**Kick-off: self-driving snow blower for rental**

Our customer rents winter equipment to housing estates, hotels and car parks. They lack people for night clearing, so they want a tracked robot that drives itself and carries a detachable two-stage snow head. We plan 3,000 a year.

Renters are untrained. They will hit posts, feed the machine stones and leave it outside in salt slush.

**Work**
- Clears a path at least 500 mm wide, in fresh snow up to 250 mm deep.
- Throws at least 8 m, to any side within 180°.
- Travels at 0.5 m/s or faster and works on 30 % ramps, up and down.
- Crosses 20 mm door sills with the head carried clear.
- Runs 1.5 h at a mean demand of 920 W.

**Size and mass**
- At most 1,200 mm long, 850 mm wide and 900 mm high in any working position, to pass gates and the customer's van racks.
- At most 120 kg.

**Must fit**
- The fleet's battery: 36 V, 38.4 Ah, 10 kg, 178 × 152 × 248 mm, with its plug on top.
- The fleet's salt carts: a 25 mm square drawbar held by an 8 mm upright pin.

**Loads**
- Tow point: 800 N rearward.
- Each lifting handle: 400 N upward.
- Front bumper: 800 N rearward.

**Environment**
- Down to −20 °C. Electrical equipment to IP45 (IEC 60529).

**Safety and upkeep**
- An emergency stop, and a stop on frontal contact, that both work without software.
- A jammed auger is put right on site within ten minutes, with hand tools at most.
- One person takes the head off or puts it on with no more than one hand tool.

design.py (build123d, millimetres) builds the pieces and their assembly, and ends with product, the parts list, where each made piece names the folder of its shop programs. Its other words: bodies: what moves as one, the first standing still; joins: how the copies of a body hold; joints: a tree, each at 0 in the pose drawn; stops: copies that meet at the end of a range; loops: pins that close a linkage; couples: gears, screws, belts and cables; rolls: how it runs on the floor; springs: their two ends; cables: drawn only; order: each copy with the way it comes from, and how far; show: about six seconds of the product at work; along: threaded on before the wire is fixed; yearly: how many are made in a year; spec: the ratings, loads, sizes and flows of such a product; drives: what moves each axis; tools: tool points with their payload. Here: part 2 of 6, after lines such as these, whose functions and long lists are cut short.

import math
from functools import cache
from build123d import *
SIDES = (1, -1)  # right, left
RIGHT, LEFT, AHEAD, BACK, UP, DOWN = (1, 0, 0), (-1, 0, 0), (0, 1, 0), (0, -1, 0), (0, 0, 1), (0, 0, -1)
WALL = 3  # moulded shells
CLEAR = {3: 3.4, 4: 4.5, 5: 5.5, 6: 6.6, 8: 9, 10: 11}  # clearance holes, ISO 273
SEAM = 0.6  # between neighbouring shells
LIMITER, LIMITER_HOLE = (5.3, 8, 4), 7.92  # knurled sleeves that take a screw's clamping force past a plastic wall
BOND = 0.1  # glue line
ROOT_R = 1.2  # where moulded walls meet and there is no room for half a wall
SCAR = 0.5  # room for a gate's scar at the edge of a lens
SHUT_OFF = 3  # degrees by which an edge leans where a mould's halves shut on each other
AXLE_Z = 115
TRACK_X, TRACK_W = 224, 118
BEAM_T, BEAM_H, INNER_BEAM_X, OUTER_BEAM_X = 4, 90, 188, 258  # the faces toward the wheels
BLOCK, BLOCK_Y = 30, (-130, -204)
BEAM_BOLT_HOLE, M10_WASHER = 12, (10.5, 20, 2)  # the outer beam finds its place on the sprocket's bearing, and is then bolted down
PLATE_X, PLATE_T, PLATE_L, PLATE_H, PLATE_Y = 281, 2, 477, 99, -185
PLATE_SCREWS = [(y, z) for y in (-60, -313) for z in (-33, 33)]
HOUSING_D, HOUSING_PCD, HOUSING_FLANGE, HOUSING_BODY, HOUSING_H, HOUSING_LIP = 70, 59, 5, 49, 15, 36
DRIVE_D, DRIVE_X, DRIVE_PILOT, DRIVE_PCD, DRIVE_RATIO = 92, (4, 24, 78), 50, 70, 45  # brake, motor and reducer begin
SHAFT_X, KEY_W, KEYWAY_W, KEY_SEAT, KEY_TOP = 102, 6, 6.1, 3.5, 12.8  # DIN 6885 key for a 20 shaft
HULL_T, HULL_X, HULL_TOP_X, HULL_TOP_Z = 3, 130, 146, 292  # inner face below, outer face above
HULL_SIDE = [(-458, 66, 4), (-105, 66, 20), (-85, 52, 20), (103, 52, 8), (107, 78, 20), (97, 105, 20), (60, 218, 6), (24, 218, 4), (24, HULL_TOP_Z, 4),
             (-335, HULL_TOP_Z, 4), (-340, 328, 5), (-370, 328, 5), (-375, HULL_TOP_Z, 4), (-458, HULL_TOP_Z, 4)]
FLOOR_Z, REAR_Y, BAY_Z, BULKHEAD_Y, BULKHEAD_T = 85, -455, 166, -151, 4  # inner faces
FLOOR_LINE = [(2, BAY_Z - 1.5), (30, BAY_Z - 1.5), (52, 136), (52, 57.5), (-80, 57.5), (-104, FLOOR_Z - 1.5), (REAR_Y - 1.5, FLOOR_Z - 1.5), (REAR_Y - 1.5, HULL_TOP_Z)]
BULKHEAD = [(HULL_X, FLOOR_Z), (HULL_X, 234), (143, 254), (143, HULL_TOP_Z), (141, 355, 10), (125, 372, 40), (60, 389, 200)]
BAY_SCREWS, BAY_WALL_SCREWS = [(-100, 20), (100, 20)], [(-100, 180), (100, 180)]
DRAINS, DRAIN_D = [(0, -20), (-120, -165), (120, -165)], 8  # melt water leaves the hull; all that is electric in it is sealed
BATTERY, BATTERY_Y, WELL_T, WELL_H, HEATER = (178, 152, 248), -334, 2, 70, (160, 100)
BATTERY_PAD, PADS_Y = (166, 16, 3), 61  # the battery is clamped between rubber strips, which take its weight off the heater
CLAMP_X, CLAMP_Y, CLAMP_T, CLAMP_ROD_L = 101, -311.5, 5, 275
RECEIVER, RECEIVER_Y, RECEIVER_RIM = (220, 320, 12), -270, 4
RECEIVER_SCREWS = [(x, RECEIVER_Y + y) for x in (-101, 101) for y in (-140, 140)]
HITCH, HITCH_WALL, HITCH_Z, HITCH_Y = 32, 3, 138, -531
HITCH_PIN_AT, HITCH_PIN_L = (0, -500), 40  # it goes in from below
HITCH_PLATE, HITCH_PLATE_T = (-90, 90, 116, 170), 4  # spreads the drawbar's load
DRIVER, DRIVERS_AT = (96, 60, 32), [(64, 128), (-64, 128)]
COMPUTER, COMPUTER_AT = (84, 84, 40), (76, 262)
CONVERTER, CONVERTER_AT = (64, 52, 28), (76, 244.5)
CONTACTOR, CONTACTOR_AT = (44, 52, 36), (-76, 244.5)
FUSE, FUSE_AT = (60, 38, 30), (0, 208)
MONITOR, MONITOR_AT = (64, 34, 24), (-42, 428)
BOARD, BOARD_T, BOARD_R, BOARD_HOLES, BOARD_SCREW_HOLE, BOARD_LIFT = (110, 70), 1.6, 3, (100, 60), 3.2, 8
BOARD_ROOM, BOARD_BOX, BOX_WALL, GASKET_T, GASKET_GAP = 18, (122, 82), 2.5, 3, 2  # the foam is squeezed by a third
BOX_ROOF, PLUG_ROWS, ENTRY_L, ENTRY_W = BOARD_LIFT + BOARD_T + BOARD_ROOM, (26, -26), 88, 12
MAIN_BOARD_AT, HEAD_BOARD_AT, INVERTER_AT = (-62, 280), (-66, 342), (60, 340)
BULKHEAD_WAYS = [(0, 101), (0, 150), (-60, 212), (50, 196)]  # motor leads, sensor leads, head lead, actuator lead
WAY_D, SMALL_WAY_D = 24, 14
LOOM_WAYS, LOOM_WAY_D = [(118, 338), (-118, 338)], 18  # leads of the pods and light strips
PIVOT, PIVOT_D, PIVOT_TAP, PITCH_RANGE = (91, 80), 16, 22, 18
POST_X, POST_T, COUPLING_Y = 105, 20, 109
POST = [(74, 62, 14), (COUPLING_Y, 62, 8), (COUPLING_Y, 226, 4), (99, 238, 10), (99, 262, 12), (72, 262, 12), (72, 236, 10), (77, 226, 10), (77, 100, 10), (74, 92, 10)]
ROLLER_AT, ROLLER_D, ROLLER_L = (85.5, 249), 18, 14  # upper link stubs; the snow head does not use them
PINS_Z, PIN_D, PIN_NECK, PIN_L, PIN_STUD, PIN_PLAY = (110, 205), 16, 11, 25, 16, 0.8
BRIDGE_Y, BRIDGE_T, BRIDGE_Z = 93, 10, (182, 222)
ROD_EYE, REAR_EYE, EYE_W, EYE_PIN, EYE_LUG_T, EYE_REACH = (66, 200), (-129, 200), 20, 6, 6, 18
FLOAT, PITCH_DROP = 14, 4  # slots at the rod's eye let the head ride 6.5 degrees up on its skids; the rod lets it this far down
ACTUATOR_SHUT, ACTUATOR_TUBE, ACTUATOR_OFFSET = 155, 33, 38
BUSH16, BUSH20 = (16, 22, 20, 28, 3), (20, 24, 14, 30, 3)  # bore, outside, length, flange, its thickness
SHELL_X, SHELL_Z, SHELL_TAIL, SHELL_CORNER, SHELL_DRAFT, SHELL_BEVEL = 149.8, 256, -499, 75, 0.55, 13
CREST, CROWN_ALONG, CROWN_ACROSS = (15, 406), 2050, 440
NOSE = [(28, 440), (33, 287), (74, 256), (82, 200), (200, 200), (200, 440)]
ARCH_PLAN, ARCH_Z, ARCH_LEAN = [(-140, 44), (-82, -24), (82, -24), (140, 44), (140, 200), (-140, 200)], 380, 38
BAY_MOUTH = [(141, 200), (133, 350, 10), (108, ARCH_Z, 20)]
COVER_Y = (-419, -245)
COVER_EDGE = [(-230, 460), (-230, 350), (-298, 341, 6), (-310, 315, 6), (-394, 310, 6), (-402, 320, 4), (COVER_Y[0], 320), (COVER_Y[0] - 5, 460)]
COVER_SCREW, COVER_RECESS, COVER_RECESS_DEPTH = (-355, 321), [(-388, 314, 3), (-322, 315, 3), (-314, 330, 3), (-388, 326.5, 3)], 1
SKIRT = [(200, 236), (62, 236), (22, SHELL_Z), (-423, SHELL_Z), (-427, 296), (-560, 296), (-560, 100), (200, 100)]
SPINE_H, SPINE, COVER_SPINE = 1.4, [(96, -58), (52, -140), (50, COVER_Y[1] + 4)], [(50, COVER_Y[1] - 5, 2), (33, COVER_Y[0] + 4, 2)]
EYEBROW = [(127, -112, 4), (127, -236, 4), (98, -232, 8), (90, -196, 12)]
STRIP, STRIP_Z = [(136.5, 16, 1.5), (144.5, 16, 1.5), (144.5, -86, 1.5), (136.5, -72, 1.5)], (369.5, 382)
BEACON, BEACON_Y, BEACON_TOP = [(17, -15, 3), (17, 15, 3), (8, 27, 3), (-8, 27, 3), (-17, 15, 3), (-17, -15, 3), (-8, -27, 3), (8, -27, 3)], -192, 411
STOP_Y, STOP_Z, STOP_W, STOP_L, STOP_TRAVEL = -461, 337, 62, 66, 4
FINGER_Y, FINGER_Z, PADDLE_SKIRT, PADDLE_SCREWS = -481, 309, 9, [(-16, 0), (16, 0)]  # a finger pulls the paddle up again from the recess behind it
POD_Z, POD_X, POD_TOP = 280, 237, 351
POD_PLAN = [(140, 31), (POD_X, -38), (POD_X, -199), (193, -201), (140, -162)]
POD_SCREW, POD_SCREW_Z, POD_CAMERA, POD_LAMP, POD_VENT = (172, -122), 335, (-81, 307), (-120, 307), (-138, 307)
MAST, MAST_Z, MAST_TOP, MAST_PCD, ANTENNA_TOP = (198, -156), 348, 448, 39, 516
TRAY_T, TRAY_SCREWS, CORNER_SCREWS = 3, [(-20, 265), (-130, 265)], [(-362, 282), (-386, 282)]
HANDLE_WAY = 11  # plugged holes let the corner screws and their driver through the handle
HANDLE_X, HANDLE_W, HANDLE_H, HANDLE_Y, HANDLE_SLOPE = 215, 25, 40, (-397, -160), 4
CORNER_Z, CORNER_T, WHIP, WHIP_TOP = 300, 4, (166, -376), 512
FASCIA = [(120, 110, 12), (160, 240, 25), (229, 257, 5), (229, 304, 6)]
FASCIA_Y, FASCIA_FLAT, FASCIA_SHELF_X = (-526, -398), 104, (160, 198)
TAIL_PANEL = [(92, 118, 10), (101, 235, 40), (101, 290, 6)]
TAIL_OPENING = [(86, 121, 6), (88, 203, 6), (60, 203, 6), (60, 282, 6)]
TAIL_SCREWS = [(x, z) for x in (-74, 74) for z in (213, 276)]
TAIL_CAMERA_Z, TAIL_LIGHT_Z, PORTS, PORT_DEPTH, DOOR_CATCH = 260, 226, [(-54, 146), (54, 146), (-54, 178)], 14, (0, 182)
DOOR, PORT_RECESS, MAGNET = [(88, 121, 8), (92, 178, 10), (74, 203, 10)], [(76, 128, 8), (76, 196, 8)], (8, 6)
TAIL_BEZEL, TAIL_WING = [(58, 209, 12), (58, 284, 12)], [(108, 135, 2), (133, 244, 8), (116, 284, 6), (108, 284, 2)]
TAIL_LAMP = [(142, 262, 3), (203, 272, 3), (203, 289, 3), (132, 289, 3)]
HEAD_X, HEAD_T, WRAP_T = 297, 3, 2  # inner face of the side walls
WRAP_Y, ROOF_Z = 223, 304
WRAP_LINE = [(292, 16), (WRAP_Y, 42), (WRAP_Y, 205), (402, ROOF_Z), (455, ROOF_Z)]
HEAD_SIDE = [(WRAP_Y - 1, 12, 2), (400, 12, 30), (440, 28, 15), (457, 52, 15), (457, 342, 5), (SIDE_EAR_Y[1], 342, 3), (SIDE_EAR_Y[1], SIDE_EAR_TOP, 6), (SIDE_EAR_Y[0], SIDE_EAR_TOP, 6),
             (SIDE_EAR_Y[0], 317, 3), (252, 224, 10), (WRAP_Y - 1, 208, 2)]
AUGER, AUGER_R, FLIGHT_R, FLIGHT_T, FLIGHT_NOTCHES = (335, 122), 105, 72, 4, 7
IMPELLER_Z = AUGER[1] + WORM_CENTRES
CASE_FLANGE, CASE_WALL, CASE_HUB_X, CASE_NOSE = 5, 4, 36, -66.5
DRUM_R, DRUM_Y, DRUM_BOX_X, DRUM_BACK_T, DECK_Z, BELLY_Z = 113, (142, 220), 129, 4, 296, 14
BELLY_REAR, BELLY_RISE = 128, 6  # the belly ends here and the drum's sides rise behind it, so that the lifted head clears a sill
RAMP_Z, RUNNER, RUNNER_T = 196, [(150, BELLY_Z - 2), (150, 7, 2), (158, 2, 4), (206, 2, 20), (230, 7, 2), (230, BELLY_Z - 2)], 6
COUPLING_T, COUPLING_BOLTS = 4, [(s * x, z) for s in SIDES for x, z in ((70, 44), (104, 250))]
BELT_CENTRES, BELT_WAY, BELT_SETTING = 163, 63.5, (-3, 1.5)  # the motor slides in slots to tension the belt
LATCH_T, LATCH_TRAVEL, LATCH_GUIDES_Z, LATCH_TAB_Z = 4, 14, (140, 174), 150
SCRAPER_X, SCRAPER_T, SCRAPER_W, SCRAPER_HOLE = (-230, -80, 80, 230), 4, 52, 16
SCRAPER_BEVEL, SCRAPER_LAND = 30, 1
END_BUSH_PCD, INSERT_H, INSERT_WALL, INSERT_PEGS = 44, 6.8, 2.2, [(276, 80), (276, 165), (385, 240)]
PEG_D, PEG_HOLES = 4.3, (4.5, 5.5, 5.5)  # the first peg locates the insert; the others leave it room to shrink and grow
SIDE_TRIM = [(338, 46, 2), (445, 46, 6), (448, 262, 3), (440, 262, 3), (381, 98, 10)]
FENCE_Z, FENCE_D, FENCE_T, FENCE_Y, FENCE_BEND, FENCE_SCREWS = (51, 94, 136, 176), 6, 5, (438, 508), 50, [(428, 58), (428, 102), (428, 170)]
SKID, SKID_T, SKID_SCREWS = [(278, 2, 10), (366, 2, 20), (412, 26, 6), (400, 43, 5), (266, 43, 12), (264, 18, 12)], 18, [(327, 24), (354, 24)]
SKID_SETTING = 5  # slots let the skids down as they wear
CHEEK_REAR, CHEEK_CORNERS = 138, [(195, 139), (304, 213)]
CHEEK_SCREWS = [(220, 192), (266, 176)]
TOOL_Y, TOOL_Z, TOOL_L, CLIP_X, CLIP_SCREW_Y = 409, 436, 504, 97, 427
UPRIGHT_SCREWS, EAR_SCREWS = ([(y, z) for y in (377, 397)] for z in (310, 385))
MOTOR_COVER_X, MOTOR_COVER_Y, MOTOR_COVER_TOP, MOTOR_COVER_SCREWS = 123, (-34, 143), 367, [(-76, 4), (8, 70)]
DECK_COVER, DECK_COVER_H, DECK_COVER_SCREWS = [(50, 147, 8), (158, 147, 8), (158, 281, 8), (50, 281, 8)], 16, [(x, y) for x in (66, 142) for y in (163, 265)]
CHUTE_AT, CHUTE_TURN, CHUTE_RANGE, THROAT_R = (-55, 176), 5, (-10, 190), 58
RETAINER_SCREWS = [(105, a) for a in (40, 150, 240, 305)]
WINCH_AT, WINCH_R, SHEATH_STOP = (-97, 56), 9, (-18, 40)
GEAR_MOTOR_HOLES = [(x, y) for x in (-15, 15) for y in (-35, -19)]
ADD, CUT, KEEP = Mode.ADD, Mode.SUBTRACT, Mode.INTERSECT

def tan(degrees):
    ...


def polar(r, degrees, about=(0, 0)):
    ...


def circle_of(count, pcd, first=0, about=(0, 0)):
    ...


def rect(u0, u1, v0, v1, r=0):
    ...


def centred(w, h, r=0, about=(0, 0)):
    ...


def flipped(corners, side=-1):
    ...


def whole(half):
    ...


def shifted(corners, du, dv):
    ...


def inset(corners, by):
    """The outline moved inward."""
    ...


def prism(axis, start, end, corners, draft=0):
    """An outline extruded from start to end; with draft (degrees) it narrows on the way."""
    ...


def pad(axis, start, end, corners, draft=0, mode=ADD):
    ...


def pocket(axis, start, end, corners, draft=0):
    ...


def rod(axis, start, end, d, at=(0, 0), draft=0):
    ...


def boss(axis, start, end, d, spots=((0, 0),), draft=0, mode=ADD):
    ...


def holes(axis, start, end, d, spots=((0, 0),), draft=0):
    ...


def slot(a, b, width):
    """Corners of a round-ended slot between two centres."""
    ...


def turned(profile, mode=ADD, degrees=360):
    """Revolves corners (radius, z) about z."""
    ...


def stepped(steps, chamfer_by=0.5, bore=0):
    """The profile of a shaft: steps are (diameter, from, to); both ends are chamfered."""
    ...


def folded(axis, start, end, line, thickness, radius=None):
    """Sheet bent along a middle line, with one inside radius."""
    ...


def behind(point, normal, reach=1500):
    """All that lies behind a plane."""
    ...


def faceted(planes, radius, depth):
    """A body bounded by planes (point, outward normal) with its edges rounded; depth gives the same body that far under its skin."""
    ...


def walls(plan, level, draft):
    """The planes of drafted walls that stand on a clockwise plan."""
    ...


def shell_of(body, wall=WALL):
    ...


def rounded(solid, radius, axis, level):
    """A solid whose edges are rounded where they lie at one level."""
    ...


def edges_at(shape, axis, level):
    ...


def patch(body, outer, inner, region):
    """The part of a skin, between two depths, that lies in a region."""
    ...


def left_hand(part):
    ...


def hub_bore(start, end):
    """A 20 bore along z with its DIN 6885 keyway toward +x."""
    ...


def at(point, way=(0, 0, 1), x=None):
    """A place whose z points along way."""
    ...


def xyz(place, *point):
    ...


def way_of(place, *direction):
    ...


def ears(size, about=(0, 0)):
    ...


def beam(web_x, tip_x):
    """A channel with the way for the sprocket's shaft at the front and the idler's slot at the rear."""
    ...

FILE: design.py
def make_outer_beam():
    with BuildPart() as outer:
        through = beam(OUTER_BEAM_X + BEAM_T / 2, PLATE_X)
        holes(*through, BEAM_BOLT_HOLE, [(y, 0) for y in BLOCK_Y])
        holes(*through, 4, PLATE_SCREWS + circle_of(4, HOUSING_PCD))
    return outer.part


def make_frame_block():
    with BuildPart() as block:
        pad("x", INNER_BEAM_X, OUTER_BEAM_X, centred(BLOCK, BLOCK))
        holes("x", OUTER_BEAM_X, OUTER_BEAM_X - 24, 10)
        holes("y", -BLOCK, BLOCK, 8, [(TRACK_X - 4, 0)])
    return block.part


def make_side_plate():
    with BuildPart() as plate:
        pad("x", PLATE_X, PLATE_X + PLATE_T, centred(PLATE_L, PLATE_H, PLATE_H / 2, (PLATE_Y, 0)))
        holes("x", PLATE_X, PLATE_X + PLATE_T, CLEAR[4], PLATE_SCREWS)
    return plate.part


# The track drive is one bought unit, along z

def make_drive_brake():
    with BuildPart() as brake:
        turned(stepped([(72, DRIVE_X[0], DRIVE_X[1])], 2, 10.4))
    return brake.part


def make_drive_motor():
    with BuildPart() as motor:
        turned(stepped([(DRIVE_D - 2, DRIVE_X[1], DRIVE_X[2])], 3, 10.4))
        holes("z", DRIVE_X[1] + 8, DRIVE_X[2] - 8, 57)
    return motor.part


def make_drive_rotor():
    with BuildPart() as rotor:
        turned(stepped([(10, DRIVE_X[0] + 2, DRIVE_X[1] + 9), (56, DRIVE_X[1] + 9, DRIVE_X[2] - 9), (10, DRIVE_X[2] - 9, DRIVE_X[2] + 19)]))
    return rotor.part


def make_drive_reducer():
    with BuildPart() as reducer:
        turned(stepped([(DRIVE_D, DRIVE_X[2], HULL_X), (DRIVE_PILOT - 0.1, HULL_X, HULL_X + HULL_T)], 1, 10.4))
        holes("z", DRIVE_X[2] + 11.5, SHAFT_X, 66.4)
        holes("z", SHAFT_X, HULL_X + HULL_T, 36.2)
        holes("z", HULL_X, HULL_X - 14, 6, circle_of(4, DRIVE_PCD, 45))
    return reducer.part


def make_drive_output():
    with BuildPart() as output:
        turned(stepped([(66, DRIVE_X[2] + 12, SHAFT_X - 0.3), (36, SHAFT_X - 0.3, HULL_X + HULL_T)]))
        holes("z", DRIVE_X[2], DRIVE_X[2] + 19.4, 10.4)
        hub_bore(SHAFT_X - 0.3, HULL_X + HULL_T)
    return output.part


# Hull

def hull_side(ways=()):
    low, high = HULL_X + HULL_T / 2, HULL_TOP_X - HULL_T / 2
    through = ("x", HULL_X - 1, HULL_TOP_X + 1)
    with BuildPart() as side:
        folded("y", -470, 120, [(low, 40), (low, 233), (high, 253), (high, 340)], HULL_T)
        pad(*through, HULL_SIDE, mode=KEEP)
        holes(*through, DRIVE_PILOT + 0.2, [(0, AXLE_Z)])
        holes(*through, CLEAR[6], circle_of(4, DRIVE_PCD, 45, (0, AXLE_Z)))
        holes(*through, CLEAR[8], [PIVOT])
        holes(*through, CLEAR[5], SIDE_SCREWS)
        for way in ways:
            holes(*through, SMALL_WAY_D, [way])
    return side.part


def make_right_hull_side():
    return hull_side([SIDE_WAY])


SIDE_SCREWS = [*TRAY_SCREWS, *CORNER_SCREWS, COVER_SCREW]
SIDE_WAY, POD_WAY = (-432, 279), (-132, 322)  # cable ways to the whip antenna and the pods


def make_left_hull_side():
    return left_hand(hull_side())


def make_hull_floor():
    with BuildPart() as floor:
        folded("x", -HULL_X, HULL_X, FLOOR_LINE, HULL_T)
        holes("z", BAY_Z - HULL_T, BAY_Z, CLEAR[4], BAY_SCREWS)
        holes("z", 50, FLOOR_Z, DRAIN_D, DRAINS)
        holes("z", FLOOR_Z - HULL_T, FLOOR_Z, CLEAR[5], RECEIVER_SCREWS)
        holes("z", FLOOR_Z - HULL_T, FLOOR_Z, CLEAR[6], CLAMP_RODS)
        holes("z", FLOOR_Z - HULL_T, FLOOR_Z, SMALL_WAY_D, [RECEIVER_WAY])
        rear = ("y", REAR_Y - HULL_T, REAR_Y)
        holes(*rear, CLEAR[4], CASES_ON_REAR)
        holes(*rear, CLEAR[5], TAIL_POSTS)
        holes(*rear, WAY_D, [TAIL_WAY])
    return floor.part


RECEIVER_WAY, TAIL_WAY = (0, -423), (0, 262)
TAIL_POSTS, CLAMP_RODS = [*TAIL_SCREWS, DOOR_CATCH], [(s * CLAMP_X, CLAMP_Y) for s in SIDES]
CASES_ON_BULKHEAD = [*ears(DRIVER, DRIVERS_AT[0]), *ears(DRIVER, DRIVERS_AT[1]), *ears(COMPUTER, COMPUTER_AT)]
CASES_ON_REAR = [*ears(CONVERTER, CONVERTER_AT), *ears(CONTACTOR, CONTACTOR_AT), *ears(FUSE, FUSE_AT)]


def board_holes(about=(0, 0)):
    return [p[:2] for p in centred(*BOARD_HOLES, about=about)]


def make_bulkhead():
    through = ("y", BULKHEAD_Y, BULKHEAD_Y + BULKHEAD_T)
    with BuildPart() as bulkhead:
        pad(*through, whole(BULKHEAD))
        holes(*through, WAY_D, BULKHEAD_WAYS)
        holes(*through, LOOM_WAY_D, LOOM_WAYS)
        holes(*through, 4, CASES_ON_BULKHEAD + BAY_WALL_SCREWS)
        holes(*through, 3, board_holes(MAIN_BOARD_AT))
    return bulkhead.part


def make_bay_floor():
    wall = BULKHEAD_Y + BULKHEAD_T + 1
    with BuildPart() as floor:
        folded("x", 1 - HULL_X, HULL_X - 1, [(27, BAY_Z + 1), (wall, BAY_Z + 1), (wall, BAY_WALL_SCREWS[0][1] + 7)], 2)
        pocket("y", wall - 2, wall + 2, rect(-80, 80, BAY_Z + 14, BAY_Z + 30, 2))
        holes("z", BAY_Z, BAY_Z + 2, CLEAR[4], BAY_SCREWS)
        holes("y", wall - 1, wall + 1, CLEAR[4], BAY_WALL_SCREWS)
    return floor.part


def make_battery_well():
    x, y, low = (BATTERY[0] + WELL_T) / 2 + 1, (BATTERY[1] + WELL_T) / 2 + 1, WELL_T / 2
    with BuildPart() as well:
        folded("x", 7 - x, x - 7, [(-y, WELL_H), (-y, low), (y, low), (y, WELL_H)], WELL_T)
        folded("y", 7 - y, y - 7, [(-x, WELL_H), (-x, low), (x, low), (x, WELL_H)], WELL_T)
    return well.part


def make_battery_clamp():
    with BuildPart() as clamp:
        pad("z", 0, CLAMP_T, centred(2 * CLAMP_X + BATTERY_PAD[1], BATTERY_PAD[1], 4, (0, CLAMP_Y)))
        holes("z", 0, CLAMP_T, CLEAR[6], CLAMP_RODS)
    return clamp.part


def make_battery():
    w, deep, high = BATTERY
    with BuildPart() as battery:
        pad("z", 0, high, centred(w, deep, 8))
        pad("z", high, high + 2, centred(96, 62, 5, (0, -18)))
        pad("z", high + 2, high + 8, centred(84, 48, 12, (0, -18)))  # the handle, folded flat
        pocket("z", high + 2, high + 8, centred(72, 36, 6, (0, -18)))
        pocket("z", high - 10, high, centred(30, 16, 3, BATTERY_SOCKET))
    return battery.part


BATTERY_SOCKET = (-48, 46)


def make_battery_plug():
    with BuildPart() as plug:
        pad("z", -10, 0, centred(30, 16, 3))
        pad("z", 0, 18, centred(42, 28, 5))
    return plug.part


def make_receiver():
    w, length, thick = RECEIVER
    with BuildPart() as receiver:
        pad("z", FLOOR_Z - HULL_T, FLOOR_Z - HULL_T - RECEIVER_RIM, centred(w, length, 18, (0, RECEIVER_Y)))
        pad("z", FLOOR_Z - HULL_T - RECEIVER_RIM, FLOOR_Z - HULL_T - thick, centred(w - 30, length - 24, 14, (0, RECEIVER_Y)), 15)
        holes("z", FLOOR_Z, FLOOR_Z - 20, CLEAR[5], RECEIVER_SCREWS)
    return receiver.part


HITCH_FOOT = REAR_Y - HULL_T - HITCH_PLATE_T


def make_hitch_plate():
    with BuildPart() as plate:
        pad("y", HITCH_FOOT, REAR_Y - HULL_T, rect(*HITCH_PLATE, 8))
    return plate.part


def make_hitch():
    with BuildPart() as hitch:
        pad("y", HITCH_Y, HITCH_FOOT, centred(HITCH, HITCH, 4, (0, HITCH_Z)))
        pocket("y", HITCH_Y, HITCH_FOOT, centred(HITCH - 2 * HITCH_WALL, HITCH - 2 * HITCH_WALL, 1, (0, HITCH_Z)))
        holes("z", HITCH_Z - HITCH, HITCH_Z + HITCH, 8.5, [HITCH_PIN_AT])
    return hitch.part


def make_board():
    with BuildPart() as board:
        pad("z", 0, BOARD_T, centred(*BOARD, BOARD_R))
        holes("z", 0, BOARD_T, BOARD_SCREW_HOLE, board_holes())
    return board.part


def make_main_board():
    return make_board()


def make_head_board():
    return make_board()


def board_box(depth):
    top = BOX_ROOF + BOX_WALL - depth
    with BuildPart() as box:
        pad("z", 0, top, inset(centred(*BOARD_BOX, 6), depth), 1)
        fillet(edges_at(box, "z", top), 1.5 * BOX_WALL - depth)
    return box.part


def entry_slot(y, grow=0):
    return slot(((ENTRY_W - ENTRY_L) / 2, y), ((ENTRY_L - ENTRY_W) / 2, y), ENTRY_W + 2 * grow)


def make_board_cover():
    roof = ("z", BOX_ROOF, BOX_ROOF + BOX_WALL)
    with BuildPart() as cover:
        shell_of(board_box, BOX_WALL)
        add(behind((0, 0, GASKET_GAP), (0, 0, 1)), mode=CUT)
        holes(*roof, CLEAR[3], board_holes())
        for y in PLUG_ROWS:
            pocket(*roof, entry_slot(y))
    return cover.part


GASKET = [inset(centred(*BOARD_BOX, 6), by) for by in (-1, BOX_WALL + 1.5)]


def make_board_gasket():
    with BuildPart() as gasket:
        pad("z", 0, GASKET_T, GASKET[0])
        pocket("z", 0, GASKET_T, GASKET[1])
    return gasket.part


def make_cable_entry(columns):
    """A rubber strip with one lead in each way. The plugs pass the cover's open slot; then the leads are pressed into the strip's slits, and it buttons into the roof."""
    with BuildPart() as entry:
        pad("z", -1, 0, entry_slot(0, 0.8))
        pad("z", 0, BOX_WALL, entry_slot(0))
        pad("z", BOX_WALL, BOX_WALL + 1.5, entry_slot(0, 1.8), 20)
        holes("z", -1, BOX_WALL + 0.5, 8, [(x, 0) for x in columns])
        holes("z", 0, BOX_WALL + 1.5, 5.2, [(x, 0) for x in columns])  # membranes, drawn as the thickest lead stretches them
        add([prism("z", -1, BOX_WALL + 1.5, rect(x - 0.05, x + 0.05, 0, ENTRY_W)) for x in columns], mode=CUT)
    return entry.part


# Carrier and lift

def make_carrier_post():
    half = POST_T / 2
    with BuildPart() as post:
        pad("x", -half, half, POST)
        holes("x", -half, half, BUSH16[1], [PIVOT])
        holes("x", -half, half, 8, [ROLLER_AT])
        holes("y", COUPLING_Y, COUPLING_Y - PIN_STUD - 6, 12, [(0, z) for z in PINS_Z])
    return post.part


def make_carrier_bridge():
    with BuildPart() as bridge:
        pad("y", BRIDGE_Y, BRIDGE_Y + BRIDGE_T, rect(POST_T / 2 - POST_X, POST_X - POST_T / 2, *BRIDGE_Z, 1))
    return bridge.part


def make_eye_lug():
    with BuildPart() as lug:
        pad("x", -EYE_LUG_T / 2, EYE_LUG_T / 2, [(EYE_REACH, -14), (EYE_REACH, 14), (-11, 11, 9), (-11, -11, 9)])
        holes("x", -EYE_LUG_T, EYE_LUG_T, EYE_PIN + 0.3)
    return lug.part


def make_float_lug():
    """The head's weight draws the slot's rear end against the pin."""
    reach = BRIDGE_Y - ROD_EYE[0]
    with BuildPart() as lug:
        pad("x", -EYE_LUG_T / 2, EYE_LUG_T / 2, [(reach, -14), (reach, 14), (-11, 11, 9), (-11, -11, 9)])
        pocket("x", -EYE_LUG_T, EYE_LUG_T, slot((0.1, 0), polar(FLOAT, 5), EYE_PIN + 0.5))
    return lug.part


def make_cross_shaft():
    with BuildPart() as shaft:
        turned(stepped([(PIVOT_D, -HULL_X, HULL_X)], 1))
        for s in SIDES:
            holes("z", s * HULL_X, s * (HULL_X - PIVOT_TAP), 8)
    return shaft.part


NECK_Z = (COUPLING_T - 0.5, COUPLING_T + LATCH_T + 0.6)
COUPLING_PIN = [(12, -PIN_STUD, -3), (9.6, -3, 0), (PIN_D, 0, NECK_Z[0]), (PIN_NECK, *NECK_Z), (PIN_D, NECK_Z[1], PIN_L - 10)]
COUPLING_PIN_PROFILE = [*stepped(COUPLING_PIN, 1)[:-3], (PIN_D / 2, PIN_L - 10), (4, PIN_L), (0, PIN_L)]


def make_coupling_pin():
    with BuildPart() as pin:
        turned(COUPLING_PIN_PROFILE)
        holes("x", -PIN_D, PIN_D, 4, [(0, PIN_L - 12.6)])  # for the tommy bar that screws it in
    return pin.part


def make_roller():
    with BuildPart() as roller:
        turned(stepped([(ROLLER_D, 0, ROLLER_L)], 1, 8.5))
    return roller.part


def make_clevis_pin(grip):
    with BuildPart() as pin:
        turned(stepped([(EYE_PIN, -grip - 4, -grip - 0.85), (5, -grip - 0.85, -grip - 0.1), (EYE_PIN, -grip - 0.1, 0), (10, 0, 2)]))
    return pin.part


def make_e_clip():
    with BuildPart() as clip:
        turned(rect(2.5, 5.5, 0, 0.7))
        pocket("z", 0, 1, rect(0, 6, -2.05, 2.05))
    return clip.part


def make_actuator():
    """Along y from its rear eye, the motor beside the tube."""
    with BuildPart() as actuator:
        pad("y", 14, 44, slot((0, 0), (ACTUATOR_OFFSET, 0), 44))
        pad("x", -EYE_W / 2, EYE_W / 2, [(-10, -10, 10), (14, -10), (14, 10), (-10, 10, 10)])
        boss("y", 44, ACTUATOR_SHUT - 18, ACTUATOR_TUBE)
        boss("y", 44, 102, 34, [(ACTUATOR_OFFSET, 0)])
        holes("y", 30, ACTUATOR_SHUT, EYE_W + 0.3)
        holes("x", -EYE_W, EYE_W, EYE_PIN + 0.3)
    return actuator.part


def make_actuator_rod():
    with BuildPart() as ram:
        boss("y", 34 - ACTUATOR_SHUT, 10, EYE_W)
        holes("x", -EYE_W, EYE_W, EYE_PIN + 0.3)
    return ram.part


# Body shells

def stop_recess(depth):
    """The paddle's seat, and the room for a finger behind it."""
    pockets = ((STOP_Z, STOP_W / 2 + 1.5, STOP_Y + STOP_L / 2 + 1.5, 8), (FINGER_Z, STOP_W / 2 + 2, FINGER_Y, 2))
    rooms = {floor - depth: prism("z", floor - depth, 400, inset(rect(-half, half, -540, front, r), -depth), -1) for floor, half, front, r in pockets}
    return [rounded(room, ROOT_R + depth, "z", floor) if depth >= 0 else room for floor, room in rooms.items()]


@cache
def lid_body(depth):
    """The base's outer body: crowned both ways, with a bevel round the shoulder, a scooped nose and a seat for the stop paddle."""
    plan = [(SHELL_X, 140), (SHELL_X, SHELL_TAIL, SHELL_CORNER), (-SHELL_X, SHELL_TAIL, SHELL_CORNER), (-SHELL_X, 140)]
    top, hub = CREST[1] - depth, Vector(0, CREST[0], CREST[1] - CROWN_ALONG)
    edge = top - (CROWN_ACROSS - depth) + math.sqrt((CROWN_ACROSS - depth) ** 2 - 170 ** 2)
    arc = Edge.make_bezier((-170, CREST[0], edge), (0, CREST[0], 2 * top - edge), (170, CREST[0], edge))
    section = Face(Wire([arc, *Wire.make_polygon([(170, CREST[0], edge), (170, CREST[0], 100), (-170, CREST[0], 100), (-170, CREST[0], edge)], False).edges()]))
    with BuildPart() as lid:
        pad("z", SHELL_Z - 40, 440, inset(plan, depth - 40 * tan(SHELL_DRAFT)), SHELL_DRAFT)
        revolve(section.rotate(Axis(hub, (1, 0, 0)), -6), Axis(hub, (1, 0, 0)), 24, mode=KEEP)
        roof = max(lid.faces(), key=lambda f: f.center().Z)
        chamfer([e for e in roof.edges() if e.center().Y < 100], SHELL_BEVEL - 0.35 * depth)
        pocket("x", -200, 200, inset(NOSE, -depth))
        pocket("z", ARCH_Z - 8, 420, inset(ARCH_PLAN, 8 * tan(ARCH_LEAN) - depth * math.hypot(1, tan(ARCH_LEAN))), -ARCH_LEAN)
        add(stop_recess(depth), mode=CUT)
        if depth == WALL:
            fillet(lid.edges(Select.NEW), ROOT_R)
    return lid.part


@cache
def lid_room():
    """The inside of the shells, coved behind the nose."""
    with BuildPart() as room:
        add(lid_body(WALL))
        fillet([edge for face in room.faces() if face.center().Y > -50 and face.normal_at().Y > 0.2 for edge in face.edges() if edge.center().Z > SKIRT[0][1] - 10], WALL / 2)
    return room.part


def lid_rim():
    """What lies under the skirt and in the mouth of the nose bay."""
    return [prism("x", -300, 300, SKIRT), prism("y", -70, 220, whole(BAY_MOUTH))]


def cover_region(grow):
    return prism("x", -300, 300, inset(COVER_EDGE, -grow))


def shell_parting(sign):
    """What lies ahead of (1) or behind (-1) the seam between the two shells."""
    return behind((0, COVER_Y[1] - sign * SEAM / 2, 348), (0, -sign, -sign * tan(SHUT_OFF)))


def strip_region(side, grow, short=0):
    return prism("z", 358, 420, inset(flipped(shifted(STRIP[:2], 0, -short) + STRIP[2:], side), -grow), -1)


def make_front_shell():
    with BuildPart() as spine:
        pad("z", 370, 420, whole(SPINE))
        for s in SIDES:
            pad("z", 360, 420, flipped(EYEBROW, s))
            pocket("z", 360, 420, inset(flipped(EYEBROW, s), 8))
        add(lid_body(-SPINE_H), mode=KEEP)
    with BuildPart() as shell:
        add([lid_body(0), spine.part])
        add(lid_room(), mode=CUT)
        add([*lid_rim(), shell_parting(-1)], mode=CUT)
        add([strip_region(s, 0) for s in SIDES], mode=CUT)
        holes("z", 380, 420, 8, [(0, BEACON_Y - 14)])
        holes("x", -160, 160, LIMITER_HOLE, TRAY_SCREWS)
        holes("x", -160, 160, 14, [POD_WAY])
    return shell.part


def make_rear_shell():
    with BuildPart() as shell:
        shell_of(lid_body)
        add([*lid_rim(), shell_parting(1), cover_region(0)], mode=CUT)
        holes("z", STOP_Z - 5, STOP_Z + 1, 22.3, [(0, STOP_Y)])  # IEC 60947-5-1 panel hole
        holes("x", -160, 160, LIMITER_HOLE, CORNER_SCREWS)
    return shell.part


COVER_SEAT_X = SHELL_X - (COVER_SCREW[1] - SHELL_Z) * tan(SHELL_DRAFT) - COVER_RECESS_DEPTH


def cover_recess(side):
    return prism("x", side * COVER_SEAT_X, side * (SHELL_X + 20), COVER_RECESS, -3)


def make_battery_cover():
    with BuildPart() as spine:
        pad("z", 340, 420, whole(COVER_SPINE))
        add(lid_body(-SPINE_H), mode=KEEP)
    with BuildPart() as cover:
        add([lid_body(0), spine.part])
        add(cover_region(-SEAM), mode=KEEP)
        add([lid_body(WALL), shell_parting(1)], mode=CUT)
        add([cover_recess(s) for s in SIDES], mode=CUT)
        holes("x", -160, 160, CLEAR[5], [COVER_SCREW])
    return cover.part


def under_crown(z):
    """What lies under an arc that follows the body's back, and is at height z where the back has its crest."""
    hub = (CREST[0], CREST[1] - CROWN_ALONG)
    return rod("x", 100, 190, 2 * (z - hub[1]), hub)


def make_right_strip_lens():
    with BuildPart() as lens:
        patch(lid_body, 0, WALL, strip_region(1, -BOND, SCAR))
        add(under_crown(STRIP_Z[1]), mode=KEEP)  # no feather edges
        add(under_crown(STRIP_Z[0]), mode=CUT)
    return lens.part


def make_left_strip_lens():
    return left_hand(make_right_strip_lens())


def make_right_strip_leds():
    with BuildPart() as leds:
        patch(lid_body, WALL + BOND, WALL + 1.5, prism("z", 360, 420, rect(138.5, 142.5, -68, 10)))
    return leds.part


def make_left_strip_leds():
    return left_hand(make_right_strip_leds())

@cache
def beacon_body(depth):
    plan = walls(shifted(BEACON, 0, BEACON_Y)[::-1], 396, 8)
    top = Pos(0, BEACON_Y, BEACON_TOP) * Rot(6, 0, 0)
    facets = [(xyz(top, *p), way_of(top, *normal)) for p, normal in [*walls(inset(BEACON, 6)[::-1], 0, 55), ((0, 0, 0), UP)]]
    return faceted([*plan, *facets, ((0, 0, 380), (0, 0, -1))], 2.5, depth)


def make_beacon_lens():
    with BuildPart() as lens:
        shell_of(beacon_body, 2)
        add(lid_body(-SPINE_H - BOND), mode=CUT)
    return lens.part


def make_beacon_leds():
    with BuildPart() as leds:
        patch(lid_body, -4, -SPINE_H - BOND, prism("z", 380, 420, centred(18, 24, 3, (0, BEACON_Y + 4))))
    return leds.part


def make_stop_switch():
    with BuildPart() as switch:
        turned([(0, -36), (11, -36), (11, 0), (14, 0), (14, 2), (6.1, 2), (6.1, -10 - STOP_TRAVEL), (0, -10 - STOP_TRAVEL)])
    return switch.part


PADDLE_BORE, PADDLE_SEAT = 12, 16.4  # bonded on the switch's stem


def make_stop_plunger():
    with BuildPart() as plunger:
        turned(stepped([(PADDLE_BORE - 0.1, -10, PADDLE_SEAT + 0.3)]))
    return plunger.part


@cache
def paddle_body(depth):
    plan = walls(centred(STOP_W, STOP_L)[::-1], 5, 2)
    return faceted([*plan, ((0, 0, 23), (0, -0.2, 1)), ((0, 0, -20), (0, 0, -1))], 5, depth)


PADDLE_RIM, PADDLE_WALL, PULL_T = STOP_TRAVEL + 1, 2.5, 1.5
PADDLE_BACK = at((0, -STOP_L / 2 - 7 * tan(2), -2), (0, -1, tan(2)), RIGHT)


def paddle_rim():
    """Under the paddle, whose skirt hangs into the finger recess."""
    edge = FINGER_Y - STOP_Y - 2
    return prism("x", -60, 60, [(60, PADDLE_RIM), (edge, PADDLE_RIM), (edge - 2, -PADDLE_SKIRT), (-60, -PADDLE_SKIRT), (-60, -60), (60, -60)])


def make_paddle_pull():
    z = -PADDLE_WALL - PULL_T / 2
    with BuildPart() as pull:
        folded("x", -22, 22, [(6, z), (-8, z), (-8, z - 7)], PULL_T)
        holes("z", 0, -6, CLEAR[3], PADDLE_SCREWS)
    return pull.part


def make_stop_paddle(drilled=True):
    with BuildPart() as socket:
        boss("z", 7, 30, 16.5, draft=-1)
        add(paddle_body(1.5), mode=KEEP)
        holes("z", 7, 30, 11.4, draft=1)
        if drilled:
            turned([(0, 7), (PADDLE_BORE / 2, 7), (PADDLE_BORE / 2, PADDLE_SEAT), (5, PADDLE_SEAT + 0.57), (0, PADDLE_SEAT)], CUT)
    with BuildPart() as paddle:
        shell_of(paddle_body, PADDLE_WALL)
        add(paddle_rim(), mode=CUT)
        add(socket.part)
        if drilled:
            add([PADDLE_BACK * rod("z", 1, -4, CLEAR[3], p) for p in PADDLE_SCREWS], mode=CUT)
    return paddle.part


POD_DRAFT = 1.5


@cache
def pod_body(depth):
    top = [((150, -60, POD_TOP), (0.15, 0, 1)), ((POD_X, -60, 333), (0.8, 0, 1)), ((190, -4, 334), (0.3, 0.42, 1)), ((200, -200, 327), (0, -0.45, 1))]
    with BuildPart() as pod:
        add(faceted([*walls(POD_PLAN, POD_Z, POD_DRAFT), *top, ((0, 0, 260), (0, 0, -1))], 5, depth))
        boss("z", 325, MAST_Z - depth, 64 - 2 * depth, [MAST], 14)
        if depth == 0:
            fillet(pod.edges(Select.NEW), ROOT_R)
        if depth == WALL:
            fillet(edges_at(pod, "z", MAST_Z - WALL), WALL / 2)
        holes("z", POD_SCREW_Z + WALL - depth, 370, 11 + 2 * depth, [POD_SCREW], -2)
    return pod.part


def pod_rim():
    """Under the pod, inside the body shell, and where the handle enters."""
    under = prism("x", 100, 300, [(100, 200), (100, POD_Z), (-158, POD_Z), (-202, 300), (-260, 300), (-260, 200)])
    inside = behind((SHELL_X - 0.1, 0, POD_Z), (1, 0, tan(0.6)))
    return [under, inside, prism("y", -215, -185, whole([(HANDLE_W / 2 + 0.5 + 50 * tan(SHUT_OFF), 270), (HANDLE_W / 2 + 0.5, 320, 5)])).moved(Pos(HANDLE_X, 0, 0))]


def pod_face(where, side=1):
    return at((side * (POD_X - (where[1] - POD_Z) * tan(POD_DRAFT)), *where), (side, 0, tan(POD_DRAFT)))


def make_right_pod():
    with BuildPart() as pod:
        shell_of(pod_body)
        add(pod_rim(), mode=CUT)
        holes("z", 330, 360, CLEAR[5], [POD_SCREW])
        holes("z", 340, 360, 12, [MAST])
        boss("z", MAST_Z - 1.5, MAST_Z - 10, 7.5, circle_of(3, MAST_PCD, 90, MAST), 1)
        holes("z", 330, 360, 2.8, circle_of(3, MAST_PCD, 90, MAST))
        holes("x", POD_X - 8, POD_X + 2, 24.6, [POD_CAMERA])
        holes("x", POD_X - 8, POD_X + 2, 12.6, [POD_LAMP])
        holes("x", POD_X - 8, POD_X + 2, 4, [POD_VENT])
    return pod.part


def make_left_pod():
    return left_hand(make_right_pod())


FRAME_X, TRAY_REAR = HULL_TOP_X + LIMITER[2], -178  # the inner face of trays and corner brackets


def make_right_pod_tray():
    x, z = FRAME_X + TRAY_T / 2, POD_Z - TRAY_T / 2
    with BuildPart() as tray:
        folded("y", TRAY_REAR, 14, [(x, 257), (x, z), (POD_X - 1, z)], TRAY_T)
        pocket("z", z - 2, z + 2, [(163, 14), (POD_X - 1, -38), (POD_X, 20), (163, 20)])
        holes("z", z - 2, z + 2, CLEAR[5], [POD_SCREW])
        holes("x", x - 2, x + 2, CLEAR[5], TRAY_SCREWS)
    return tray.part


def make_left_pod_tray():
    return left_hand(make_right_pod_tray())


def make_right_corner_bracket():
    x, z, tip = FRAME_X + CORNER_T / 2, CORNER_Z - CORNER_T / 2, HANDLE_X - HANDLE_W / 2
    with BuildPart() as bracket:
        folded("y", HANDLE_Y[0], -350, [(x, 266), (x, z), (tip, z)], CORNER_T)
        pocket("z", z - 3, z + 3, [(178, -340), (184, -374, 14), (tip + 5, -374), (tip + 5, -340)])
        holes("z", z - 3, z + 3, 8.5, [WHIP])
        holes("x", x - 3, x + 3, CLEAR[5], CORNER_SCREWS)
    return bracket.part


def make_left_corner_bracket():
    return left_hand(make_right_corner_bracket())


HANDLE_L = HANDLE_Y[1] - HANDLE_Y[0] - 2


def make_handle():
    with BuildPart() as handle:
        pad("y", -HANDLE_L, 0, centred(HANDLE_W, HANDLE_H, 6))
        pocket("y", -HANDLE_L, 0, centred(HANDLE_W - 4, HANDLE_H - 4, 4))
        holes("x", -HANDLE_W, HANDLE_W, HANDLE_WAY, [xyz(HANDLE_SEAT.inverse(), 0, *p)[1:] for p in CORNER_SCREWS])
    return handle.part


MAST_H, MAST_FOOT = MAST_TOP - MAST_Z, 12
MAST_ROOM = [(0, 0), (22.3, 0), (22, MAST_FOOT - WALL, 1), (11.5, MAST_FOOT - WALL, 2), (8.5, MAST_H - WALL, 1), (0, MAST_H - WALL)]


def make_mast():
    screws = circle_of(3, MAST_PCD, 90)
    with BuildPart() as mast:
        turned([(0, 0), (25, 0), (24.7, MAST_FOOT, 2), (14.3, MAST_FOOT, 1), (11.4, MAST_H, 1), (0, MAST_H)])
        turned(MAST_ROOM, CUT)
        boss("z", 0, MAST_FOOT - 1, 8, screws, -1)
        holes("z", 0, MAST_FOOT + 1, 4.1, screws, 0.8)
        holes("z", MAST_H - 5, MAST_H, 10.4)
    return mast.part


def make_antenna():
    high = ANTENNA_TOP - MAST_TOP
    with BuildPart() as antenna:
        turned([(0, -12), (5.1, -12), (5.1, 0), (14, 0), (17, 4, 2), (17, 14, 2), (13, 16), (13, high, 2), (0, high)])
    return antenna.part


def make_whip():
    high = WHIP_TOP - CORNER_Z
    with BuildPart() as whip:
        turned([(0, -12), (4, -12), (4, 0), (11, 0), (11, 12, 2), (7.5, 14), (7.5, 50), (4.5, 58), (4, 84), (2, 88), (1.6, high - 14), (3, high - 11), (3, high, 2), (0, high)])
        for z in (36, 40, 44):
            turned(rect(6.7, 8, z, z + 1.5), CUT)
    return whip.part


TAIL_BEVEL = Vector(FASCIA_Y[1] - 6 - FASCIA_Y[0], FASCIA_FLAT - FASCIA[-1][0], 0).normalized()


@cache
def fascia_body(depth):
    with BuildPart() as fascia:
        pad("y", FASCIA_Y[1] + 10, FASCIA_Y[0] + depth, inset(whole(FASCIA), depth), 1.5)
        for s in SIDES:
            out = Vector(s * TAIL_BEVEL.X, TAIL_BEVEL.Y, 0)
            add(behind(Vector(s * FASCIA_FLAT, FASCIA_Y[0], 200) - out * depth, -out), mode=CUT)
        if depth == WALL:
            fillet([edge for face in fascia.faces() if face.normal_at().Y < -0.5 for edge in face.edges()], WALL / 2)
    return fascia.part


def fascia_rim():
    """Ahead of the fascia: the handles, the hull and the tail of the lid."""
    hull = prism("z", 50, 280, whole([(FASCIA_SHELF_X[1], FASCIA_Y[1]), (FASCIA_SHELF_X[0], REAR_Y - 4)]))
    lid = prism("z", 292, 400, whole([(SHELL_X + 7, -300), (SHELL_X - 3.5, SHELL_TAIL - 0.3, SHELL_CORNER)]))
    return [behind((0, FASCIA_Y[1], 0), BACK), hull, lid]


def tail_lamp_region(side, grow, short=0):
    return prism("y", -420, -545, inset(flipped(shifted(TAIL_LAMP[:2], 0, short) + TAIL_LAMP[2:], side), -grow), -0.7)


def hitch_pin_way():
    return prism("y", HITCH_PIN_AT[1] - 12, REAR_Y, rect(-10, 10, 104, 121, 2), -SHUT_OFF)


def make_fascia():
    with BuildPart() as wings:
        add([prism("y", -490, -540, flipped(TAIL_WING, s), -1) for s in SIDES])
        add(fascia_body(0.8), mode=CUT)
    with BuildPart() as fascia:
        shell_of(fascia_body)
        add([wings.part, hitch_pin_way()], mode=CUT)
        add([*fascia_rim(), *(tail_lamp_region(s, 0) for s in SIDES)], mode=CUT)
        pocket("y", FASCIA_Y[0] - 1, FASCIA_Y[0] + WALL + 0.5, whole(TAIL_OPENING))
        holes("y", FASCIA_Y[0] - 1, FASCIA_Y[0] + WALL + 0.5, CLEAR[5], TAIL_SCREWS)
    return fascia.part


def make_right_tail_lens():
    with BuildPart() as lens:
        patch(fascia_body, 0, WALL, tail_lamp_region(1, -BOND, SCAR))
    return lens.part


def make_left_tail_lens():
    return left_hand(make_right_tail_lens())


def make_lamp_leds():
    with BuildPart() as leds:
        pad("z", 0, -3, centred(50, 10, 1))
    return leds.part


@cache
def tail_panel_body(depth):
    """All that lies ahead of the panel's face, which is sunk round the ports."""
    face = FASCIA_Y[0] - WALL + depth
    with BuildPart() as panel:
        pad("y", face, -480, centred(320, 320, about=(0, 200)))
        add(rounded(prism("y", face + PORT_DEPTH, face - 1, inset(whole(PORT_RECESS), -depth), -3), WALL / 2 + depth, "y", face + PORT_DEPTH), mode=CUT)
        if depth:
            fillet(panel.faces().sort_by(Axis.Y)[0].inner_wires()[0].edges(), depth / 2)
    return panel.part


def hitch_notch():
    return prism("y", -500, FASCIA_Y[0] - 20, rect(-17, 17, 100, HITCH_Z + 17, 3), -SHUT_OFF)


def make_tail_panel():
    through = ("y", FASCIA_Y[0] - 10, -490)
    with BuildPart() as panel:
        patch(tail_panel_body, 0, WALL, prism(*through, whole(TAIL_PANEL)))
        pad("y", PANEL_Y, PANEL_Y - 2, whole(TAIL_BEZEL), 15)
        pocket("y", PANEL_Y, PANEL_Y - 2, inset(whole(TAIL_BEZEL), 3), -15)
        holes(*through, CLEAR[5], TAIL_SCREWS)
        holes(*through, 10, [DOOR_CATCH])
        holes(*through, 22.3, PORTS[:2])
        holes(*through, 16.3, PORTS[2:])
        pocket(*through, slot((-32, TAIL_CAMERA_Z), (32, TAIL_CAMERA_Z), 24.6))
        pocket(*through, slot((-30, TAIL_LIGHT_Z), (30, TAIL_LIGHT_Z), 14.6))
        add(hitch_notch(), mode=CUT)
    return panel.part


def make_tail_light():
    with BuildPart() as light:
        pad("z", 0, 2, slot((-32, 0), (32, 0), 22))
        pad("z", -12, 0, slot((-30, 0), (30, 0), 14))
    return light.part


def make_port_door():
    """Its rim plugs into the recess, and a magnet holds it."""
    face, (d, h) = FASCIA_Y[0] - WALL, MAGNET
    with BuildPart() as door:
        pad("y", face, face + h, inset(whole(PORT_RECESS), -0.3), 3)
        pocket("y", face, face + h, inset(whole(PORT_RECESS), 1.7), -3)
        pad("y", face, face - WALL, whole(DOOR), 2)
        boss("y", face, face + h, d + 4, [DOOR_CATCH], 2)
        holes("y", face, face + h, d + BOND, [DOOR_CATCH], -0.6)
        pocket("y", face + h, face - WALL, rect(-17, 17, 100, HITCH_Z + 17, 3), -1)
    return door.part


def make_magnet():
    with BuildPart() as magnet:
        turned(stepped([(MAGNET[0], 0, MAGNET[1])], 0.2))
    return magnet.part

# Snow head: the welded housing

def make_wrap():
    with BuildPart() as wrap:
        folded("x", -HEAD_X, HEAD_X, WRAP_LINE, WRAP_T)
        pocket("y", WRAP_Y - 2, WRAP_Y + 8, rect(-120, 120, 52, 230))
        add(prism("z", -12, 12, rect(-120, 120, -10, 178)).moved(ROOF_SLOPE), mode=CUT)
        holes("y", WRAP_Y - 2, WRAP_Y + 2, CLEAR[4], CHEEK_HOLES)
        holes("z", ROOF_Z - 2, ROOF_Z + 2, CLEAR[5], CLIP_SCREWS)
        holes("z", ROOF_Z - 2, ROOF_Z + 2, CLEAR[6], STAY_SCREWS)
        holes("z", ROOF_Z - 2, ROOF_Z + 2, CLEAR[4], ears(MONITOR, MONITOR_AT))
        add([rod("z", -4, 4, CLEAR[6], (x, SCRAPER_HOLE)).moved(SCRAPER_SEAT) for x in SCRAPER_X], mode=CUT)
    return wrap.part


def slope_of(a, b):
    return Rot(math.degrees(math.atan2(b[1] - a[1], b[0] - a[0])), 0, 0)


ROOF_SLOPE = Pos(0, *WRAP_LINE[2]) * slope_of(WRAP_LINE[2], WRAP_LINE[3])
SCRAPER_SEAT = Pos(0, *WRAP_LINE[0]) * slope_of(WRAP_LINE[1], WRAP_LINE[0]) * Pos(0, -30, -WRAP_T / 2)
STAY_X, STAY_SCREWS = CASE_FLANGE, [(CASE_FLANGE + 20, y) for y in (416, 440)]
CHEEK_HOLES, CLIP_SCREWS = CHEEK_SCREWS + flipped(CHEEK_SCREWS), [(s * CLIP_X, CLIP_SCREW_Y) for s in SIDES]
END_BUSH_SCREWS = circle_of(3, END_BUSH_PCD, 90, AUGER)
BLOWER_AT = polar(BELT_CENTRES, BELT_WAY, (0, IMPELLER_Z))


def make_scraper():
    with BuildPart() as scraper:
        pad("z", -SCRAPER_T, 0, rect(1 - HEAD_X, HEAD_X - 1, 0, SCRAPER_W))
        holes("z", -SCRAPER_T, 0, CLEAR[6], [(x, SCRAPER_HOLE) for x in SCRAPER_X])
        pocket("x", -HEAD_X, HEAD_X, [(SCRAPER_W, SCRAPER_LAND - SCRAPER_T), (SCRAPER_W, 0), (SCRAPER_W - (SCRAPER_T - SCRAPER_LAND) / tan(SCRAPER_BEVEL), 0)])
    return scraper.part


def make_head_side():
    through = ("x", 0, HEAD_T)
    with BuildPart() as side:
        pad(*through, HEAD_SIDE)
        holes(*through, CLEAR[5], END_BUSH_SCREWS + FENCE_SCREWS + UPRIGHT_SCREWS + EAR_SCREWS)
        for y, z in SKID_SCREWS:
            pocket(*through, slot((y, z), (y, z - SKID_SETTING), CLEAR[6]))
        for peg, d in zip(INSERT_PEGS, PEG_HOLES):
            holes(*through, d, [peg])
    return side.part


def make_side_trim():
    with BuildPart() as trim:
        pad("x", 0, 2, SIDE_TRIM)
        holes("x", 0, 2, CLEAR[5], FENCE_SCREWS)
    return trim.part


def make_belly_plate():
    with BuildPart() as belly:
        pad("z", BELLY_Z - 2, BELLY_Z, whole([(DRUM_BOX_X + HEAD_T, BELLY_REAR), (DRUM_BOX_X + HEAD_T, CHEEK_REAR + 7, 2), (191, CHEEK_REAR + 7, 5), (HEAD_X, 217, 5), (HEAD_X, 252)]))
    return belly.part


def make_runner():
    """Off the base, the head stands on these and its skids, at the height of the coupling pins."""
    with BuildPart() as runner:
        pad("x", 0, RUNNER_T, RUNNER)
    return runner.part


def make_drum_side():
    back, (_, (y0, z0), (y1, z1)) = WRAP_Y - WRAP_T / 2, WRAP_LINE[1:4]
    rise, lift = (z1 - z0) / (y1 - y0), WRAP_T / 2 * math.hypot(y1 - y0, z1 - z0) / (y1 - y0)
    with BuildPart() as side:
        pad("x", 0, HEAD_T, [(COUPLING_Y, BELLY_Z + BELLY_RISE, 2), (BELLY_REAR, BELLY_Z, 2), (back, BELLY_Z, 2), (back, z0 + lift - rise * WRAP_T / 2), (y0 + (DECK_Z - 3 - z0 - lift) / rise, DECK_Z - 3),
                             (y0 + (DECK_Z - 3 - z0 - lift) / rise, DECK_Z), (COUPLING_Y, DECK_Z, 2)])
        pocket("x", 0, HEAD_T, rect(COUPLING_Y - 5, COUPLING_Y + COUPLING_T + LATCH_T + 1.5, LATCH_TAB_Z - 1, LATCH_TAB_Z + 17 + LATCH_TRAVEL, 1))
    return side.part


def make_drum_back():
    through = ("y", DRUM_Y[0] - DRUM_BACK_T, DRUM_Y[0])
    with BuildPart() as back:
        pad(*through, rect(-DRUM_BOX_X, DRUM_BOX_X, 30, DECK_Z, 1))
        holes(*through, HOUSING_LIP, [(0, IMPELLER_Z)])
        holes(*through, 4, circle_of(4, HOUSING_PCD, 0, (0, IMPELLER_Z)))
        holes(*through, CLEAR[8], COUPLING_BOLTS)
        holes(*through, WAY_D, [HEAD_WAY])
    return back.part


def make_drum_face():
    through = ("y", DRUM_Y[1], DRUM_Y[1] + WRAP_T)
    with BuildPart() as face:
        pad(*through, rect(-DRUM_BOX_X, DRUM_BOX_X, 46, DECK_Z, 1))
        holes(*through, 2 * DRUM_R - 2, [(0, IMPELLER_Z)])
    return face.part


def make_drum():
    """A strip that comes down from the deck, rolls round the impeller and ends above it beside the outlet."""
    r, top, lip = DRUM_R + WRAP_T / 2, DECK_Z - IMPELLER_Z, CHUTE_AT[0] + THROAT_R + WRAP_T / 2
    with BuildPart() as drum:
        with BuildSketch(Plane.XZ.offset(-DRUM_Y[1])) as section:
            with Locations((0, IMPELLER_Z)):
                Circle(DRUM_R + WRAP_T)
                Circle(DRUM_R, mode=CUT)
                with Locations((lip, 0)):
                    Rectangle(2 * r, 2 * r, align=(Align.MAX, Align.MIN), mode=CUT)
                with Locations((-r, 0)):
                    Rectangle(WRAP_T, top, align=(Align.CENTER, Align.MIN))
        extrude(section.sketch, DRUM_Y[1] - DRUM_Y[0], dir=(0, -1, 0))
    return drum.part


def make_outlet_wall():
    x = CHUTE_AT[0] + THROAT_R
    with BuildPart() as wall:
        pad("x", x + 1.2, x + 1.2 + WRAP_T, rect(*DRUM_Y, IMPELLER_Z + DRUM_R + WRAP_T - 0.05, DECK_Z, 0.5))
    return wall.part


def ramp_corners(y):
    """A ramp closes the outlet's corner at y, and leads the snow from the flat wall into the round throat."""
    x = CHUTE_AT[0] - math.sqrt(THROAT_R ** 2 - (y - CHUTE_AT[1]) ** 2)
    return [Vector(-DRUM_R, y, RAMP_Z), Vector(-DRUM_R, CHUTE_AT[1] + math.copysign(1, y - CHUTE_AT[1]), DECK_Z), Vector(x, y, DECK_Z)]


def ramp_seat(y):
    foot, wall, corner = ramp_corners(y)
    return Plane(foot, x_dir=corner - wall, z_dir=(wall - foot).cross(corner - foot) * (CHUTE_AT[1] - y))


def ramp(y):
    with BuildPart() as plate:
        pad("z", 0, WRAP_T, [(*tuple(ramp_seat(y).to_local_coords(p))[:2], 1) for p in ramp_corners(y)])
    return plate.part


def make_rear_ramp():
    return ramp(DRUM_Y[0])


def make_front_ramp():
    return ramp(DRUM_Y[1])


def gear_motor_holes(about):
    return [(about[0] + x, about[1] + y) for x, y in GEAR_MOTOR_HOLES]


def retainer_screws():
    return [polar(r, a, CHUTE_AT) for r, a in RETAINER_SCREWS]


HEAD_WAY, DECK_WAY, EDGE_WAY = (110, 273), rect(73, 127, 178, 215, 8), (170, 450)  # cable ways
DECK_SCREWS = {4: [*ears(DRIVER, INVERTER_AT), SHEATH_STOP, *DECK_COVER_SCREWS], 5: retainer_screws() + MOTOR_COVER_SCREWS}
DECK = [(-118, -24, 6), (18, -24, 6), (18, DRUM_Y[0] - DRUM_BACK_T, 3), (118, DRUM_Y[0] - DRUM_BACK_T, 3), (118, COUPLING_Y, 2), (132, COUPLING_Y, 2), (132, 143, 3), (161, 143, 4), (161, 278, 4), (132, 278, 3),
        (132, 385, 2), (-132, 385, 2), (-132, 278, 3), (-161, 278, 4), (-161, 143, 4), (-132, 143, 3), (-132, COUPLING_Y, 2), (-118, COUPLING_Y, 3)]
